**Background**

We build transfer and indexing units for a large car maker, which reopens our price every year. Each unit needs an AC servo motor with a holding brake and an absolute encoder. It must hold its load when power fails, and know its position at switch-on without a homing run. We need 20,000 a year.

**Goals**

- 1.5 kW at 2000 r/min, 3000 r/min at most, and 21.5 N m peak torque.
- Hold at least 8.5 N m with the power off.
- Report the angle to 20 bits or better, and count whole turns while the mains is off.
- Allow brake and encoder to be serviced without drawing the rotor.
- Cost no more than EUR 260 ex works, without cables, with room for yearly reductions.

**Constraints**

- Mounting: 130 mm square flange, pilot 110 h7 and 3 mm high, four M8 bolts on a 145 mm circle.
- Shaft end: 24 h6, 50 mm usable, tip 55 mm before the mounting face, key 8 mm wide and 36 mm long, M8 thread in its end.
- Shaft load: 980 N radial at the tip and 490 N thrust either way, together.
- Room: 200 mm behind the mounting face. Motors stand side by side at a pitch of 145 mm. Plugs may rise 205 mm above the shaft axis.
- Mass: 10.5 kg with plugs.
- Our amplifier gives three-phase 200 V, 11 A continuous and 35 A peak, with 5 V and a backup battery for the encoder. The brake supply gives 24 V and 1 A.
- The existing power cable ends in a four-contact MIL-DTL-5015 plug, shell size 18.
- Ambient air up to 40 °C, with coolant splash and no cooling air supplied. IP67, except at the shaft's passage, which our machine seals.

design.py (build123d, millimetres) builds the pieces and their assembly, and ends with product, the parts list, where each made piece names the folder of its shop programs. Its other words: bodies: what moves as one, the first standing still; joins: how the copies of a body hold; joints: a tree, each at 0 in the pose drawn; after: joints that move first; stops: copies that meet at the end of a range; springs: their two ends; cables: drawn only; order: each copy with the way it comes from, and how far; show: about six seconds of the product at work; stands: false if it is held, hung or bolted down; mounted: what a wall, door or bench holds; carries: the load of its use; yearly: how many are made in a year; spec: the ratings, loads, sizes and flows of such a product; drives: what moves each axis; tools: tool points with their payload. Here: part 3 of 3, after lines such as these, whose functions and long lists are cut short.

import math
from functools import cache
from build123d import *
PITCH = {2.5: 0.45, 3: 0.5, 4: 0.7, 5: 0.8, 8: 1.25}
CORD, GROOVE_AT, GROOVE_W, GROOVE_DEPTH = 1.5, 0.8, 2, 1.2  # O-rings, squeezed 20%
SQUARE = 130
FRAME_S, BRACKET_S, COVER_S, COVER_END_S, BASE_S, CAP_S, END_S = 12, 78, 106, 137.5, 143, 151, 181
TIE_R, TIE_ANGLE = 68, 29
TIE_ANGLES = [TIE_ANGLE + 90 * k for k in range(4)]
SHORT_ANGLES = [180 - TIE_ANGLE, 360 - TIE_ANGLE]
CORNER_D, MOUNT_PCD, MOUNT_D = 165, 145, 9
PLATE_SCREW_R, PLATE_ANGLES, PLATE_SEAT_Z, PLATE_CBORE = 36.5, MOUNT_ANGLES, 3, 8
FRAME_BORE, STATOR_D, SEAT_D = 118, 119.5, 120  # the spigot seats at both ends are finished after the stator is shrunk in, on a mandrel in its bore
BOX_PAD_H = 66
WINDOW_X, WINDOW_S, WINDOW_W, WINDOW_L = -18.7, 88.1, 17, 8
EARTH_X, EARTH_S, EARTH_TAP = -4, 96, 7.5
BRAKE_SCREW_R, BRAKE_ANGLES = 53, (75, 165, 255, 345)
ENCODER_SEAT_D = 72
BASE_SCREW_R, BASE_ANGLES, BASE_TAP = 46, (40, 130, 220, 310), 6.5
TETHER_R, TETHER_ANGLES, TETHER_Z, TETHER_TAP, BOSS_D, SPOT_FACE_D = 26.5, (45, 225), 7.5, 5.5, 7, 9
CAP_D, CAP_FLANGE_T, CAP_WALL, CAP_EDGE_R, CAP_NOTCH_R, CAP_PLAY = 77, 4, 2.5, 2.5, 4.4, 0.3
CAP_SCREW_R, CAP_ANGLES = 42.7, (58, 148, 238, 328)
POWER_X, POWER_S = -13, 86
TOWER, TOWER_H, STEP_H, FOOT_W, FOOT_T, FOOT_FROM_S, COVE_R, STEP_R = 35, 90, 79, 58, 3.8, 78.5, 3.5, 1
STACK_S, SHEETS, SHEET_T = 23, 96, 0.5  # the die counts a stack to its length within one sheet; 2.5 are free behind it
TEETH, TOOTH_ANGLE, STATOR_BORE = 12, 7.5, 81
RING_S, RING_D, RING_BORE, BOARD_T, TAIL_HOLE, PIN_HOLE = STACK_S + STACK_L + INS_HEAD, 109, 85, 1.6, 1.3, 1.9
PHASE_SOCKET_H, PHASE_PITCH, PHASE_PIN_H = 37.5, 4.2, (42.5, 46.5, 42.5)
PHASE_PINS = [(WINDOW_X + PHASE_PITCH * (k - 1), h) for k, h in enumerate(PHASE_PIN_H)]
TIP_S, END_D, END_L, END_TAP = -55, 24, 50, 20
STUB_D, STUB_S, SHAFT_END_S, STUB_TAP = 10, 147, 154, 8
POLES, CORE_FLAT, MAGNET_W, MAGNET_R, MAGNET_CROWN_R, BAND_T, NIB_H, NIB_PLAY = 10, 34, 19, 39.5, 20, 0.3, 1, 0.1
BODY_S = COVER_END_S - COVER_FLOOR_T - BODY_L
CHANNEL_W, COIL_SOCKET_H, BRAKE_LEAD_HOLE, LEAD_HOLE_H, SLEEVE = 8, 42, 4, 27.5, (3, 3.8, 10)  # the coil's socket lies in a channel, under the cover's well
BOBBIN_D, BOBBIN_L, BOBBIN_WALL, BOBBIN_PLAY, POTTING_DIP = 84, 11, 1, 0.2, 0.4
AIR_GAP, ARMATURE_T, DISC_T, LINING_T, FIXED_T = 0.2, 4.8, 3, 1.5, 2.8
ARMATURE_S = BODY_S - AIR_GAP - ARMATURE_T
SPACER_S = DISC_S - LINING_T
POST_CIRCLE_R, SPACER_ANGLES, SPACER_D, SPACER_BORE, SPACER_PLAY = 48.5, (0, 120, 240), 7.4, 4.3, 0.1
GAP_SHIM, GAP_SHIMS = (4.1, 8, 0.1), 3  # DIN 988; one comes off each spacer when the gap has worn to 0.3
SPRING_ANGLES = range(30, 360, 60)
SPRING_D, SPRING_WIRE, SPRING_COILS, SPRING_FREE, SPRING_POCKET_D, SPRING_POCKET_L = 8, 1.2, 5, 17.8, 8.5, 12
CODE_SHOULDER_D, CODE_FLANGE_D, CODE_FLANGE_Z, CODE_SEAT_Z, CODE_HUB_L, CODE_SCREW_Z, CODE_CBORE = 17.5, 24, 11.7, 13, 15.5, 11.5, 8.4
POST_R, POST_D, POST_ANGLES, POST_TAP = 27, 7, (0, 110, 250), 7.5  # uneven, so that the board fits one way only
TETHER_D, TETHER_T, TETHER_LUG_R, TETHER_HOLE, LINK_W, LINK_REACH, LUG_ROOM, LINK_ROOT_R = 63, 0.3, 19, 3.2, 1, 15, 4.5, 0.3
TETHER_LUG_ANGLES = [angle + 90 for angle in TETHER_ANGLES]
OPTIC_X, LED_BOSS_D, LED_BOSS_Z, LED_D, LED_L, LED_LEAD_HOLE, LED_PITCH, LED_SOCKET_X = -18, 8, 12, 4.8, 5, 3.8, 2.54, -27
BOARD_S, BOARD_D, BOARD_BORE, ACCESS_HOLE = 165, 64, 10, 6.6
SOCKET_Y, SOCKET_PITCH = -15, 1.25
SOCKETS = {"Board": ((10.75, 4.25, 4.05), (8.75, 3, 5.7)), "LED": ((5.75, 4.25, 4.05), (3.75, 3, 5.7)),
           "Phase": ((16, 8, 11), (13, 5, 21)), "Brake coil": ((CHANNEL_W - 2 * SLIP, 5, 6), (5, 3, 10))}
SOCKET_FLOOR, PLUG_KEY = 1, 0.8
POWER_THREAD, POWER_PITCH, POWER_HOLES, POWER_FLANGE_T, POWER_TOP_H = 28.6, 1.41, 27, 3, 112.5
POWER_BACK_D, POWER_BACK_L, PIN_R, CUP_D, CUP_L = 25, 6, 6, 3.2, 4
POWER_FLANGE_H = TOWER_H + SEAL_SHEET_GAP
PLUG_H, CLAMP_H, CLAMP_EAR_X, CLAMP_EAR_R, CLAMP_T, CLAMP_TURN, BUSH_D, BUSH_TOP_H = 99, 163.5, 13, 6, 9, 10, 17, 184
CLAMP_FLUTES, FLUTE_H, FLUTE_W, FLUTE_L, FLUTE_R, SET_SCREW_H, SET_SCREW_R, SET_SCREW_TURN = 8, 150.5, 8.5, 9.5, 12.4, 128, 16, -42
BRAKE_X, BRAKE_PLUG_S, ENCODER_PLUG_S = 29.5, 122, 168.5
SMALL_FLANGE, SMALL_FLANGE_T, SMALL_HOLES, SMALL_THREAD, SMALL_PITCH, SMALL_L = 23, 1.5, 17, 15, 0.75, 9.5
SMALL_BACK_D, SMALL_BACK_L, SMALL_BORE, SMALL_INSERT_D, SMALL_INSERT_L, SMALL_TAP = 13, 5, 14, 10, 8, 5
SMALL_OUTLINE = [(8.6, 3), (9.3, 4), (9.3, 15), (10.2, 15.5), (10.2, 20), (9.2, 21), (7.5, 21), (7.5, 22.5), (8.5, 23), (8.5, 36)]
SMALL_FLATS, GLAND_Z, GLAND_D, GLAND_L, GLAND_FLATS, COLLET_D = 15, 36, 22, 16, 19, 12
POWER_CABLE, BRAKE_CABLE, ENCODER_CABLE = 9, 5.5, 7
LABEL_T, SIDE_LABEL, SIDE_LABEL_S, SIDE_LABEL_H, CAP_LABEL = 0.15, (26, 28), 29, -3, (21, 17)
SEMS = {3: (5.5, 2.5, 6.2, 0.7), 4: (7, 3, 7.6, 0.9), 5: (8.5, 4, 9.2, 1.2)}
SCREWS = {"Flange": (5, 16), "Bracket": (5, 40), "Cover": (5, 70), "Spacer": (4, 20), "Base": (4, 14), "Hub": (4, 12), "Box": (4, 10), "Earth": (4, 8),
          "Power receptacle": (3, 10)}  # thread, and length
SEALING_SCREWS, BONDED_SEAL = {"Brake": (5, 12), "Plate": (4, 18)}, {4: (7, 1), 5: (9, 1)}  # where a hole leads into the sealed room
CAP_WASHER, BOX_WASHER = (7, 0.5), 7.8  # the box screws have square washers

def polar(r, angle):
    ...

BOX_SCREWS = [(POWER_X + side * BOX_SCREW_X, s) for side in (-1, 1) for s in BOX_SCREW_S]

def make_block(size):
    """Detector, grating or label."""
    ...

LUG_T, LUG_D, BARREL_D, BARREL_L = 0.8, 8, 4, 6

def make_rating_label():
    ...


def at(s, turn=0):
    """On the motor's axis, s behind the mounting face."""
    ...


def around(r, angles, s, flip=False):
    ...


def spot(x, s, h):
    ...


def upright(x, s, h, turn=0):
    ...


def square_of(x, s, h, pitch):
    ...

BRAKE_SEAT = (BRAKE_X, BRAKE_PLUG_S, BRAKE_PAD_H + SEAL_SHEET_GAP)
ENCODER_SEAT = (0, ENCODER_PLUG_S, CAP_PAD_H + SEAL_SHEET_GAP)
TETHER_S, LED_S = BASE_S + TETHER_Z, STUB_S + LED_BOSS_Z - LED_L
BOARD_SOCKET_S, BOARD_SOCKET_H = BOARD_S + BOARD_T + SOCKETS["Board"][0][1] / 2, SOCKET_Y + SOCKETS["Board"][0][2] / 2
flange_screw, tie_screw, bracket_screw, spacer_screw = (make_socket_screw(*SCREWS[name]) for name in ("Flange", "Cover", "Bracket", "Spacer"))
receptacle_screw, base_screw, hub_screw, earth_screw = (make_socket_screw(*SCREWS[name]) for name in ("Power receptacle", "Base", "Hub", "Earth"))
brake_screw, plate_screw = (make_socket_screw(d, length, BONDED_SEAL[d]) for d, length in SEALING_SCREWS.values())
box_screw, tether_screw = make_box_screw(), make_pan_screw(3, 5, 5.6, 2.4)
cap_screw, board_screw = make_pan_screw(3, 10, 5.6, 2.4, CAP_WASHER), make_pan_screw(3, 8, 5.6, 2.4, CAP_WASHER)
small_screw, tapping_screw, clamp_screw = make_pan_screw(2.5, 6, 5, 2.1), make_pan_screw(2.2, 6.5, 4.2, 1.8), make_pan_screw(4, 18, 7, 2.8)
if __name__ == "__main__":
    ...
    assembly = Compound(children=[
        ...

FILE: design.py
        *[place * plate_screw for place in around(PLATE_SCREW_R, PLATE_ANGLES, PLATE_SEAT_Z, flip=True)],  # Plate screw
        *[place * bracket_screw for place in around(TIE_R, SHORT_ANGLES, COVER_S)],  # Bracket screw
        *[place * tie_screw for place in around(TIE_R, TIE_ANGLES, COVER_END_S)],  # Cover screw
        *[place * brake_screw for place in around(BRAKE_SCREW_R, BRAKE_ANGLES, COVER_END_S)],  # Brake screw
        *[place * spacer_screw for place in around(POST_CIRCLE_R, SPACER_ANGLES, SPACER_S - FIXED_T, flip=True)],  # Spacer screw
        *[place * base_screw for place in around(BASE_SCREW_R, BASE_ANGLES, CAP_S)],  # Base screw
        at(STUB_S + CODE_SCREW_Z) * hub_screw,  # Hub screw-1
        *[place * tether_screw for place in around(TETHER_LUG_R, TETHER_LUG_ANGLES, TETHER_S, flip=True) + around(TETHER_R, TETHER_ANGLES, TETHER_S + TETHER_T)],  # Tether screw
        *[place * board_screw for place in around(POST_R, POST_ANGLES, BOARD_S + BOARD_T)],  # Board screw
        *[place * cap_screw for place in around(CAP_SCREW_R, CAP_ANGLES, CAP_S + CAP_FLANGE_T)],  # Cap screw
        upright(EARTH_X, EARTH_S, BOX_PAD_H + LUG_T) * earth_screw,  # Earth screw-1
        *[upright(x, s, BOX_PAD_H + FOOT_T) * box_screw for x, s in BOX_SCREWS],  # Box screw
        *[place * receptacle_screw for place in square_of(POWER_X, POWER_S, POWER_FLANGE_H + POWER_FLANGE_T, POWER_HOLES)],  # Power receptacle screw
        *[Pos(0, 0, SMALL_FLANGE_T) * place * small_screw for place in square_of(*BRAKE_SEAT, SMALL_HOLES)],  # Brake receptacle screw
        *[Pos(0, 0, SMALL_FLANGE_T) * place * tapping_screw for place in square_of(*ENCODER_SEAT, SMALL_HOLES)],  # Encoder receptacle screw
        at(SIDE_LABEL_S) * make_rating_label(),  # Rating label-1
        at(END_S) * make_block((*CAP_LABEL, LABEL_T)),  # Warning label-1
    ])


# ================================================================ the product
def copies(name, count, first=1):
    return [f"{name}-{k}" for k in range(first, count + 1)]


def bought(name, finish, material, grams=None, **more):
    return {"bought": name, "finish": finish, "material": material, **({"grams": grams} if grams else {}), **more}


def made(name, material, finish, **more):
    return {name: {"folder": name.lower().replace(" ", "_"), "material": material, "finish": finish, **more}}


def thread(male, d, pitch, z0, z1):
    return [{"male": male, "d": d, "pitch": pitch, "from": [0, 0, z0], "to": [0, 0, z1]}]


def screw(kind, d, length, lock, washer_t, finish="zinc steel", material="steel"):
    return bought(f"{kind} screw M{d}x{length} with {lock}", finish, material, threads=thread(True, d, PITCH[d], 0, washer_t - length))


def put(names, way=None, travel=30, **more):
    return {"put": [names] if isinstance(names, str) else names, **({"from": way, "travel": travel} if way else {}), **more}


def group(name, *steps):
    return {"group": name, "steps": list(steps)}


def cable(d, finish, points, start=None, end=None):
    """A lead through points of the housing; between its ends it heads midway between the way from the point before and the way to the point after."""
    def heading(a, b):
        return (Vector(b) - Vector(a)).normalized()

    ways = [heading(points[max(k - 1, 0)], points[min(k + 1, len(points) - 1)]) if k in (0, len(points) - 1)
            else (heading(points[k - 1], points[k]) + heading(points[k], points[k + 1])).normalized() for k in range(len(points))]
    ways[0], ways[-1] = Vector(start or ways[0]), Vector(end or ways[-1])
    return {"d": d, "finish": finish, "through": [["housing", list(p), list(way)] for p, way in zip(points, ways)]}


def hank(*turns):
    """The spare length of a cable, lying beside the motor; each turn is its height, its spread and how far it reaches toward the rear."""
    points = []
    for z, spread, reach in turns:
        points += [(HANK_X - 8 - spread / 2, -30, z), (HANK_X - spread * 0.7, -reach + 70, z), (HANK_X + 15 - spread * 0.8, -reach + 14, z), (HANK_X + 28, -reach, z),
                   (HANK_X + 28 + spread * 0.9, -reach + 32, z), (HANK_X + 8 + spread * 0.6, -reach + 75, z), (HANK_X - 4 + spread * 0.4, -20, z),
                   (HANK_X - 10 + spread * 0.4, 55, z), (HANK_X - 26, 88, z), (HANK_X - 24 - spread * 0.8, 45, z)]
    return points[:-2]


def beside(path, offset):
    """One core of a flat lead that leaves downward and arrives upward; path is its middle, as x, s and h."""
    flat = [Vector(x, h) for x, _, h in path]
    ways = [Vector(0, -1), *[((b - a).normalized() + (c - b).normalized()).normalized() for a, b, c in zip(flat, flat[1:], flat[2:])], Vector(0, 1)]
    return [spot(x + way.Y * offset, s, h - way.X * offset) for (x, s, h), way in zip(path, ways)]


HANK_X = 165
PLUG_END = {name: SOCKET_FLOOR + plug[2] for name, (_, plug) in SOCKETS.items()}  # from the back of each socket to where the leads leave its plug
ENCODER_LEAD = [(0, ENCODER_PLUG_S, ENCODER_SEAT[2] - SMALL_INSERT_L), (2, 170, 26), (13, 173, 12), (15, 173, 4), (15, 172, -19.5), (12.8, 171, -25), (7.5, 170, -27),
                (2.2, 169, -25), (0, BOARD_SOCKET_S, BOARD_SOCKET_H - PLUG_END["Board"])]
ENCODER_CORES = ("grey", "orange", "black", "red", "green", "white")  # pins 1 to 6 of the board's plug: shield, battery, ground, 5 V, A and B
LED_LEAD = [(OPTIC_X, LED_S, LED_PITCH), (OPTIC_X - 0.6, 152.5, LED_PITCH), (OPTIC_X - 2.2, 151.8, LED_PITCH), (LED_SOCKET_X + 2.2, 151.8, SOCKET_PITCH),
            (LED_SOCKET_X + 0.6, 152.5, SOCKET_PITCH), (LED_SOCKET_X, LED_S, SOCKET_PITCH), (LED_SOCKET_X, BOARD_S - PLUG_END["LED"], SOCKET_PITCH)]  # x, s and spread, between tether and deck
FRONT, REAR, UP, DOWN = [0, 1, 0], [0, -1, 0], [0, 0, 1], [0, 0, -1]
STATOR_SHEETS, ROTOR_SHEETS = copies("Stator lamination", SHEETS), copies("Rotor lamination", SHEETS)
MAGNETS, COILS, SLOT_LINERS, INSULATORS = copies("Magnet", POLES), copies("Coil", TEETH), copies("Slot liner", TEETH), copies("Insulator", 2 * TEETH)
CODE_INNERS, CODE_OUTERS = copies("Encoder bearing inner ring", 2), copies("Encoder bearing outer ring", 2)
POWER_PLUG, BRAKE_PLUG, ENCODER_PLUG = "straight plug MIL-DTL-5015 18-10S with cable clamp", "straight circular plug, 2 contacts, IP67", "straight circular plug, 10 contacts, IP67"
CUP_H, PHASE_PLUG_H = POWER_FLANGE_H - POWER_BACK_L - CUP_L, PHASE_SOCKET_H + PLUG_END["Phase"]
PHASE_CUPS = [(POWER_X + x, POWER_S - y) for x, y in (polar(PIN_R, angle) for angle in (180, 90, 270))]
BLACK, CAST = "#111214 paint", "aluminium A380"

product = {
    "name": "AC servo motor 1.5 kW with holding brake and absolute encoder",
    "yearly": 20000,
    "pieces": {
        **made("Flange", "aluminium A356", BLACK), **made("Frame", "aluminium 6063-T6", BLACK), **made("Bracket", CAST, BLACK), **made("Brake cover", CAST, BLACK),
        **made("Power box", CAST, BLACK), **made("Encoder base", CAST, BLACK), **made("Encoder cap", "PBT-GF30", "#2e2d30 plastic"),
        **made("Box gasket", "rubber NBR", "black rubber"), **made("Bearing liner", "mild steel S235", "steel"), **made("Bearing plate", "structural steel S355", "zinc steel"),
        **made("Stator lamination", "electrical steel M400-50A", "steel"), **made("Insulator", "PBT-GF30 V0", "#d9cfa6 plastic"),
        **made("Connection ring", "FR4", "green plastic"), **made("Shaft", "steel C45", "steel"),
        **made("Rotor lamination", "electrical steel M400-50A", "steel"), **made("End plate", "stainless steel 304", "stainless steel"),
        **made("Magnet body", "mild steel S235", "zinc steel"), **made("Bobbin", "PBT-GF30 V0", "#d9cfa6 plastic"), **made("Brake spring", "spring steel", "steel"),
        **made("Spacer", "sintered steel", "steel"), **made("Armature", "mild steel S235", "zinc steel"), **made("Fixed plate", "mild steel S235", "zinc steel"),
        **made("Brake disc", "mild steel S235", "steel"), **made("Brake hub", "sintered steel", "steel"),
        # The lining is a fibre-filled phenolic friction grade for holding brakes, with a dry friction of 0.35 or more on steel; it is ground flat once it is on the disc
        **made("Brake lining", "bakelite", "#4a3a2c plastic"),
        **made("Encoder hub", "stainless steel 303", "stainless steel"), **made("Encoder frame", CAST, "aluminium"),
        **made("Tether", "stainless spring steel 301", "stainless steel"), **made("Encoder board", "FR4", "green plastic"),
        "Coil": bought("enamelled copper winding wire 0.95 mm class F, 57 turns", "copper", "copper", 52),
        "Slot liner": bought("aramid insulating paper 0.25 mm class H", "#e6dcb4 plastic", "aramid paper", 0.6),
        "Stator resin": bought("filled epoxy casting resin class F, 1 W/mK", "#3a2f2a plastic", "epoxy", 190),
        "Brake coil": bought("enamelled copper winding wire 0.35 mm, 725 turns, 29 ohm, 24 V 20 W", "copper", "copper", 140),
        "Potting": bought("epoxy potting resin", "black plastic", "epoxy", 5),
        "Magnet": bought("NdFeB crowned magnet N38SH 19 x 5.5 x 48", "nickel", "NdFeB", 32),
        "Magnet band": bought("aramid banding yarn with epoxy", "#c9a63c plastic", "aramid", 5),
        "Shaft key": bought("parallel key DIN 6885 A 8x7x36", "steel", "steel"),
        "Hub key": bought("parallel key DIN 6885 A 5x5x10", "steel", "steel"),
        "Gap shim": bought("shim ring DIN 988 4x8x0.1", "steel", "steel"),

        "Hub shim": bought("shim ring DIN 988 10x16x0.5", "steel", "steel"),
        "Lead sleeve": bought("silicone sleeving 3 x 0.4, 10 long", "white plastic", "silicone"),
        "Front bearing inner ring": bought("ball bearing 6206-2RS 30x62x16", "steel", "steel", 55),
        "Front bearing outer ring": bought("ball bearing 6206-2RS 30x62x16", "steel", "steel", 145),
        "Rear bearing inner ring": {"bought": "BEARING 6204"},
        "Rear bearing outer ring": {"bought": "BEARING 6204"},
        "Encoder bearing inner ring": {"bought": "BEARING 6802"},
        "Encoder bearing outer ring": {"bought": "BEARING 6802"},
        "Bearing circlip": bought("circlip DIN 471 30x1.5", "blackened steel", "spring steel", flexible=True),
        "Hub circlip": bought("circlip DIN 471 17x1", "blackened steel", "spring steel", flexible=True),
        "Wave washer": bought("wave spring washer 39x46x0.7, free height 3", "blackened steel", "spring steel", flexible=True),
        "Dust seal": bought("shaft lip seal 15x24x5 FKM, greased", "#4a2f24 rubber", "rubber FKM"),
        "Flange O-ring": {"bought": f"ORING {FRAME_BORE - 2 * CORD:g}x{CORD}"},
        "Bracket O-ring": {"bought": f"ORING {SEAT_D - 2 * CORD:g}x{CORD}"},
        "Encoder O-ring": {"bought": f"ORING {ENCODER_SEAT_D - 2 * CORD:g}x{CORD}"},
        "Code disc": bought("glass code disc 44 x 14 x 1, 22 bit absolute", "clear", "glass"),
        "Grating": bought("glass grating 6 x 6", "clear", "glass"),
        "Turn-count magnet": bought("two-pole bonded NdFeB ring magnet 20 x 14 x 1.5, magnetised across its diameter, Br 0.62 T or more, 150 C", "dark grey plastic", "NdFeB", 1.4),
        "Encoder LED": bought("infrared LED with collimating lens, 850 nm 20 mA, 125 C", "nickel", "glass"),
        "Detector": bought("optical encoder chip with differential photodiodes, LED control and 22 bit interpolator, 3.3 V, 125 C", "black plastic", "plastic"),
        "Board socket": bought("keyed board socket JST SM06B-GHS-TB, 6 contacts", "white plastic", "PA6"),
        "Board plug": bought("keyed crimp plug JST GHR-06V-S, 6 contacts", "white plastic", "PA6"),
        "LED socket": bought("keyed board socket JST BM02B-GHS-TBT, 2 contacts", "white plastic", "PA6"),
        "LED plug": bought("keyed crimp plug JST GHR-02V-S, 2 contacts", "white plastic", "PA6"),
        "Phase socket": bought("keyed side-entry board socket, 3 contacts at 4.2 pitch, 20 A 600 V 150 C", "black plastic", "PPS-GF40"),
        "Phase plug": bought("keyed crimp plug, 3 contacts at 4.2 pitch, 20 A 600 V 150 C", "black plastic", "PPS-GF40"),
        "Brake coil socket": bought("keyed crimp socket, 2 contacts at 2 pitch, 3 A 150 C", "black plastic", "PPS-GF40"),
        "Brake coil plug": bought("keyed crimp plug, 2 contacts at 2 pitch, 3 A 150 C", "black plastic", "PPS-GF40"),
        "Earth lug": bought("crimp ring terminal M4, bent upright", "tin", "copper"),
        "Power gasket": bought("flat gasket for receptacle shell 18", "black rubber", "rubber NBR"),
        "Small gasket": bought("flat gasket for receptacle flange 23", "black rubber", "rubber NBR"),
        "Power receptacle": bought("flange receptacle MIL-DTL-5015 18-10P, 4 pins 23 A 500 V", "#26262a paint", "aluminium", 35,
                                   threads=thread(True, POWER_THREAD, POWER_PITCH, POWER_FLANGE_T + 3, POWER_TOP_H - POWER_FLANGE_H)),
        "Power plug": bought(POWER_PLUG, "#26262a paint", "aluminium", 95, threads=thread(False, POWER_THREAD, POWER_PITCH, 0, POWER_TOP_H - PLUG_H)),
        "Cable bush": bought(POWER_PLUG, "black rubber", "rubber"),
        "Clamp screw": bought(POWER_PLUG, "blackened steel", "steel"),
        "Shell screw": bought(POWER_PLUG, "zinc steel", "steel"),
        **{f"{name} receptacle": bought(f"circular flange receptacle, {pins} contacts, IP67", "nickel", "zinc", 12,
                                        threads=thread(True, SMALL_THREAD, SMALL_PITCH, SMALL_FLANGE_T, SMALL_L)) for name, pins in (("Brake", 2), ("Encoder", 10))},
        **{name: piece for side, plug in (("Brake", BRAKE_PLUG), ("Encoder", ENCODER_PLUG)) for name, piece in {
            f"{side} plug": bought(plug, "nickel", "zinc", 32, threads=thread(False, SMALL_THREAD, SMALL_PITCH, SMALL_OUTLINE[0][1], SMALL_L)),
            f"{side} plug nut": bought(plug, "#2a2a2c plastic", "PA6"),
            f"{side} plug collet": bought(plug, "white plastic", "PA6")}.items()},
        **{f"{name} screw": screw("socket cap", d, length, "captive spring washer", SEMS[d][3]) for name, (d, length) in SCREWS.items() if name != "Hub"},
        # The hub screw is not magnetic, so that it doesn't lead the brake's stray flux from the shaft to the turn counter
        "Hub screw": screw("stainless A4-70 socket cap", *SCREWS["Hub"], "captive spring washer", SEMS[SCREWS["Hub"][0]][3], "stainless steel", "stainless steel 316"),
        **{f"{name} screw": screw("socket cap", d, length, "captive bonded seal and locking patch", BONDED_SEAL[d][1]) for name, (d, length) in SEALING_SCREWS.items()},
        "Board screw": screw("pan head", 3, 8, "captive washer and locking patch", CAP_WASHER[1]),
        "Tether screw": screw("pan head", 3, 5, "locking patch", 0),
        "Cap screw": screw("pan head", 3, 10, "captive washer and locking patch", CAP_WASHER[1], "nickel"),
        "Brake receptacle screw": screw("pan head", 2.5, 6, "locking patch", 0),
        "Encoder receptacle screw": {"bought": "TAPPING 2.2x6.5"},
        "Rating label": bought("self-adhesive polyester label 26 x 28", "white plastic", "PET"),
        "Warning label": bought("self-adhesive polyester label 21 x 17", "#d8dcd0 plastic", "PET"),
    },
    "bodies": {
        "housing": ["Frame-1"],
        # The lined brake disc turns with the rotor, but floats along its spline by the air gap
        "rotor": ["Shaft-1", *ROTOR_SHEETS, *copies("End plate", 2), *MAGNETS, "Magnet band-1", "Shaft key-1", "Hub key-1", "Front bearing inner ring-1", "Rear bearing inner ring-1",
                  "Bearing circlip-1", "Hub circlip-1", "Brake hub-1", "Brake disc-1", *copies("Brake lining", 2), "Hub shim-1", "Encoder hub-1", *CODE_INNERS, "Hub screw-1", "Code disc-1", "Turn-count magnet-1"],
        "armature": ["Armature-1"],
    },
    "joins": [
        *[[a, b, "weld"] for sheets in (STATOR_SHEETS, ROTOR_SHEETS) for a, b in zip(sheets, sheets[1:])],
        *[[sheet, "Frame-1", "press"] for sheet in STATOR_SHEETS],  # the frame is shrunk on at 180 C
        *[[coil, INSULATORS[k + end], "tie"] for k, coil in enumerate(COILS) for end in (0, TEETH)],
        *[[piece, "Connection ring-1", "solder"] for piece in [*COILS, "Phase socket-1"]],
        *[[piece, "Stator resin-1", "glue"] for piece in [STATOR_SHEETS[0], STATOR_SHEETS[-1], *SLOT_LINERS, *INSULATORS, *COILS, "Connection ring-1"]],
        *[[sheet, "Shaft-1", "press"] for sheet in ROTOR_SHEETS + copies("End plate", 2)],
        *[[magnet, "Magnet band-1", "glue"] for magnet in MAGNETS],
        *[[magnet, ROTOR_SHEETS[SHEETS // 2], "glue"] for magnet in MAGNETS],  # each is bonded to all the sheets
        ["Shaft key-1", "Shaft-1", "press"], ["Front bearing inner ring-1", "Shaft-1", "press"], ["Rear bearing inner ring-1", "Shaft-1", "press"],
        ["Bearing circlip-1", "Shaft-1", "snap"], ["Hub circlip-1", "Shaft-1", "snap"], ["Brake hub-1", "Shaft-1", "press"], ["Bearing liner-1", "Bracket-1", "press"],
        *[[lining, "Brake disc-1", "glue"] for lining in copies("Brake lining", 2)],
        ["Brake coil-1", "Bobbin-1", "tie"], ["Potting-1", "Magnet body-1", "glue"], ["Potting-1", "Bobbin-1", "glue"], ["Lead sleeve-1", "Magnet body-1", "glue"],
        ["Brake coil socket-1", "Magnet body-1", "glue"],
        ["Dust seal-1", "Encoder base-1", "press"],  # its rubber jacket is 0.2 larger than drawn
        *[[ring, "Encoder hub-1", "glue"] for ring in CODE_INNERS], *[[ring, "Encoder frame-1", "glue"] for ring in CODE_OUTERS],
        ["Encoder LED-1", "Encoder frame-1", "glue"], ["Code disc-1", "Encoder hub-1", "glue"], ["Turn-count magnet-1", "Code disc-1", "glue"],
        ["Detector-1", "Encoder board-1", "solder"], ["Grating-1", "Detector-1", "glue"], ["Board socket-1", "Encoder board-1", "solder"], ["LED socket-1", "Encoder board-1", "solder"],
        *[[f"{name} plug-1", f"{name} socket-1", "press"] for name in SOCKETS],  # each is held by its latch
        ["Rating label-1", "Frame-1", "glue"], ["Warning label-1", "Encoder cap-1", "glue"],
    ],
    "joints": [
        {"name": "shaft", "type": "hinge", "on": "housing", "moves": "rotor", "at": spot(0, 0, 0), "axis": FRONT, "after": {"brake": AIR_GAP}},
        # The brake coil pulls the armature back against the springs
        {"name": "brake", "type": "slide", "on": "housing", "moves": "armature", "at": spot(0, ARMATURE_S, 0), "axis": REAR, "range": [0, AIR_GAP]},
    ],
    "stops": [{"joint": "brake", "at": 0, "between": ["Armature-1", "Brake lining-2"]}, {"joint": "brake", "at": AIR_GAP, "between": ["Armature-1", "Magnet body-1"]}],
    # Six springs of 75 N on two linings of 37 mm mean radius hold 11.8 N m at a friction of 0.35
    "springs": [{"copy": copy, "from": ["armature", spot(x, BODY_S - AIR_GAP, h)], "to": ["housing", spot(x, BODY_S + SPRING_POCKET_L, h)]}
                for copy, (x, h) in zip(copies("Brake spring", 6), (polar(POST_CIRCLE_R, a) for a in SPRING_ANGLES))],
    # Two paths of 114 turns a phase give 0.78 N m an ampere: 9.4 A rated, 29 A peak, and 165 V at the top speed of 3000 r/min
    "drives": [{"joint": "shaft", "by": ["Coil-1", "Magnet-1"], "rated": 7.16, "peak": 21.5, "speed": 18000, "brake": True}],
    "tools": [{"on": "Shaft-1", "at": spot(0, TIP_S, 0), "payload_kg": 100}],  # the motor lifts nothing itself: this is the 980 N that its shaft may carry across
    # Rails, all from the cabinet:
    #   U, V, W and earth, 200 V three-phase, 9.4 A rated and 29 A peak, from the 2 kW amplifier: power cable, power plug, phase leads, phase plug, connection ring, 12 coils in star
    #   24 V, 0.83 A, from the brake supply through its relay and surge absorber: brake cable, brake plug, two leads, coil plug, brake coil
    #   5 V, 0.1 A and the RS-485 pair from the amplifier's encoder input, 3.6 V from its battery: encoder cable, encoder plug, lead, board plug, board; the detector drives the LED through its plug
    #   The cabinet's breaker and the amplifier's overload trip protect the winding; its stop circuit cuts the amplifier and the brake rail, so that the springs close the brake
    # Each receptacle comes with its leads and their plug. They are drawn without the spare length that lets it be lifted while that is plugged in
    "cables": [
        cable(POWER_CABLE, "#a9a79c rubber", [spot(POWER_X, POWER_S, SET_SCREW_H), spot(POWER_X, POWER_S, CLAMP_H + 3), spot(POWER_X + 2.5, POWER_S, BUSH_TOP_H - 2), (6, -86, 257), (32, -79, 255), (56, -66, 239), (76, -48, 204), (90, -28, 156), (99, -12, 110), (107, 6, 66),
                                              (126, 2, 32), *hank((20, 36, 174), (32, 34, 170))], UP),
        cable(BRAKE_CABLE, "#a9a79c rubber", [spot(BRAKE_X, BRAKE_PLUG_S, BRAKE_SEAT[2] + 2 * SMALL_L), spot(BRAKE_X, BRAKE_PLUG_S, BRAKE_SEAT[2] + GLAND_Z + GLAND_L - 2), (41, -120, 203), (70, -108, 208),
                                              (102, -90, 202), (124, -58, 181), (133, -12, 141), (140, 26, 104), (142, 48, 60), (138, 24, 26), *hank((11, 40, 180), (27, 58, 164))], UP),
        cable(ENCODER_CABLE, "black rubber", [spot(0, ENCODER_PLUG_S, ENCODER_SEAT[2] + 2 * SMALL_L), spot(0, ENCODER_PLUG_S, ENCODER_SEAT[2] + GLAND_Z + GLAND_L), (5, -165, 179), (18, -152, 192),
                                              (43, -120, 188), (75, -72, 159), (106, -3, 108), (120, 42, 62), (128, 44, 24), (136, 8, 6), *hank((4, 32, 176), (42, 38, 164))], UP),
        *[cable(2.6, colour, [spot(x, WINDOW_S, PHASE_PLUG_H), spot((9 * x + cup_x) / 10, (9 * WINDOW_S + cup_s) / 10, BOX_PAD_H + 2), spot(cup_x, cup_s, CUP_H)], UP)
          for (x, _), (cup_x, cup_s), colour in zip(PHASE_PINS, PHASE_CUPS, ("red plastic", "white plastic", "black plastic"))],
        cable(2.6, "#7fbf2a plastic", [spot(POWER_X + PIN_R, POWER_S, BOX_PAD_H + BARREL_L), spot(POWER_X + PIN_R, POWER_S, CUP_H)], UP, UP),
        *[cable(1.4, "yellow plastic", [spot(BRAKE_X, BRAKE_PLUG_S + side * 0.75, h) for h in (math.sqrt((BOBBIN_D / 2)**2 - BRAKE_X**2), COIL_SOCKET_H)]) for side in (-1, 1)],
        *[cable(1.4, "yellow plastic", [spot(BRAKE_X + side, BRAKE_PLUG_S, h) for h in (COIL_SOCKET_H + PLUG_END["Brake coil"], BRAKE_SEAT[2] - SMALL_INSERT_L)]) for side in (-1, 1)],
        *[cable(0.9, f"{colour} plastic", beside(ENCODER_LEAD, (k - 2.5) * SOCKET_PITCH), DOWN, UP) for k, colour in enumerate(ENCODER_CORES)],
        *[cable(0.6, colour, [spot(x, s, side * spread / 2) for x, s, spread in LED_LEAD], FRONT, REAR) for side, colour in ((1, "red plastic"), (-1, "black plastic"))],
    ],
    "order": [
        group("ring", put("Connection ring-1"), put("Phase socket-1", REAR, 10)),
        group("stator", put(STATOR_SHEETS[0]), *[put(sheet, REAR, 5) for sheet in STATOR_SHEETS[1:]], put(SLOT_LINERS, REAR, 60), put(INSULATORS[:TEETH], FRONT), put(INSULATORS[TEETH:], REAR),
              put(COILS, in_place="wound"), put("@ring", REAR, 10), put("Stator resin-1", in_place="poured")),
        group("frame", put("Frame-1"), put("@stator", REAR, 70)),
        # The core is stacked on two pins, welded, and pressed on in one stroke. Core, rear bearing and brake hub are pressed on
        # while the shaft's collar stands on the anvil, so that no press force goes through a bearing; then the rotor is balanced
        group("core", put(ROTOR_SHEETS[0]), *[put(sheet, REAR, 5) for sheet in ROTOR_SHEETS[1:]]),
        group("rotor", put("Shaft-1"), *[put(piece, REAR, 140) for piece in ("End plate-1", "@core", "End plate-2")],
              *[put(magnet, [x, 0, h], 15) for magnet, (x, h) in zip(MAGNETS, (polar(1, 360 / POLES * k) for k in range(POLES)))], put("Magnet band-1", in_place="wound"),
              put(["Rear bearing inner ring-1", "Rear bearing outer ring-1"], REAR, 75), put("Hub key-1", UP, 10), put("Brake hub-1", REAR, 55), put("Hub circlip-1", REAR, 40)),
        put("Flange-1"), put(["Front bearing inner ring-1", "Front bearing outer ring-1"], REAR, 25), put("Bearing plate-1", REAR, 10), put(copies("Plate screw", len(PLATE_ANGLES)), FRONT),
        put("Flange O-ring-1", REAR, 10), put("@rotor", REAR, 85), put("Bearing circlip-1", FRONT, 60), put("@frame", REAR, 150), put(copies("Flange screw", 4), FRONT),
        group("bracket", put("Bracket-1"), put("Bearing liner-1", FRONT, 35), put("Wave washer-1", FRONT, 35), put("Bracket O-ring-1", FRONT, 10), put("Bracket O-ring-2", REAR, 10)),
        put("@bracket", REAR, 90), put(copies("Bracket screw", 2), REAR, 45),
        group("disc", put("Brake disc-1"), put("Brake lining-1", FRONT, 5), put("Brake lining-2", REAR, 5)),
        group("winding", put("Bobbin-1"), put("Brake coil-1", in_place="wound")),
        # The disc is centred by a splined mandrel in the magnet's bore while the spacer screws are tightened
        group("brake", put("Magnet body-1"), put("@winding", FRONT, 15), put("Lead sleeve-1", UP, 25), put("Potting-1", in_place="poured"), put("Brake coil socket-1", UP, 20),
              put(copies("Brake spring", 6), FRONT, 20), put(copies("Spacer", 3), FRONT, 15), put("Armature-1", FRONT, 15), put("@disc", FRONT, 10),
              *[put(copies("Gap shim", 3 * k + 3, 3 * k + 1), FRONT, 10) for k in range(GAP_SHIMS)], put("Fixed plate-1", FRONT, 10), put(copies("Spacer screw", 3), FRONT)),
        group("cover", put("Brake cover-1"), put("@brake", FRONT, 40), put(copies("Brake screw", 4), REAR),
              put("Brake coil plug-1", UP, 35), put("Small gasket-1", UP, 5), put("Brake receptacle-1", UP, 15), put(copies("Brake receptacle screw", 4), UP, 15)),
        # 24 V on the receptacle frees the disc while the cover slides on, so that the hub's pointed teeth find it
        put("@cover", REAR, 60), put(copies("Cover screw", 4), REAR, 75),
        put("Phase plug-1", UP, 35), put("Earth lug-1", UP, 10), put("Earth screw-1", UP, 15), put("Box gasket-1", UP, 15), put("Power box-1", UP), put(copies("Box screw", 4), UP),
        put("Power gasket-1", UP, 5), put("Power receptacle-1", UP, 15), put(copies("Power receptacle screw", 4), UP),
        group("base", put("Encoder base-1"), put("Dust seal-1", FRONT, 10), put("Encoder O-ring-1", FRONT, 10), put("Encoder O-ring-2", REAR, 15)),
        put("@base", REAR, 25), put(copies("Base screw", 4), REAR),
        group("spindle", put("Encoder hub-1"), *[put([CODE_INNERS[k], CODE_OUTERS[k]], FRONT, 15) for k in (1, 0)]),
        group("board", put("Encoder board-1"), put("Detector-1", FRONT, 5), put("Grating-1", FRONT, 5), put("LED socket-1", FRONT, 5), put("Board socket-1", REAR, 5)),
        # The encoder is built and aligned on the bench: first the disc on its turning spindle, then the board to the disc; what error is left is stored in it
        group("encoder", put("Encoder frame-1"), put("Tether-1", FRONT, 10), put(copies("Tether screw", 2), FRONT, 10), put("Encoder LED-1", REAR, 15), put("@spindle", REAR, 20),
              put("Code disc-1", REAR, 10), put("Turn-count magnet-1", REAR, 10), put("@board", REAR, 15), put(copies("Board screw", 3), REAR, 15), put("LED plug-1", path=[[0, 4, 0], [-12, 0, 0]])),
        put("Hub shim-1", REAR, 20), put("@encoder", REAR, 20), put("Hub screw-1", REAR, 25), put(copies("Tether screw", 4, 3), REAR, 25), put("Board plug-1", DOWN, 8),
        group("cap", put("Encoder cap-1"), put("Small gasket-2", UP, 5), put("Encoder receptacle-1", UP, 15), put(copies("Encoder receptacle screw", 4), UP, 15)),
        put("@cap", REAR, 35), put(copies("Cap screw", 4), REAR), put("Rating label-1", [-1, 0, 0], 5), put("Warning label-1", REAR, 5), put("Shaft key-1", UP, 10),
        put(["Power plug-1", "Cable bush-1", *copies("Clamp screw", 2), "Shell screw-1"], UP, 20),
        *[put([f"{side} plug-1", f"{side} plug nut-1", f"{side} plug collet-1"], UP, 15) for side in ("Brake", "Encoder")],
    ],
    "show": [{"move": {"brake": AIR_GAP}, "seconds": 0.5}, {"move": {"shaft": 720}, "seconds": 2.5}, {"move": {"shaft": 450}, "seconds": 1}, {"move": {"shaft": 0}, "seconds": 1.5},
             {"move": {"brake": 0}, "seconds": 0.5}],
    "carries": [{"on": ["Shaft-1"], "newtons": 980}],
    "stands": False,
    "mounted": ["Flange-1"],
    "spec": {
        "grams": 9500,  # 9.3 kg and the three plugs
        "size": [SQUARE, END_S - TIP_S, None],
        "volts": 200, "watts": 1500, "ip": 67,  # all but the shaft's passage, which the driven machine closes
        "mates": [["Flange-1", f"PCD {MOUNT_PCD}"], ["Shaft-1", "M8"]],
        "loads": [{"on": "Shaft-1", "newtons": 980, "way": DOWN, "at": spot(0, TIP_S, 0)}, {"on": "Shaft-1", "newtons": 490, "way": REAR, "at": spot(0, TIP_S, 0)},
                  {"joint": "shaft", "newton_metres": 21.5}],
    },
}
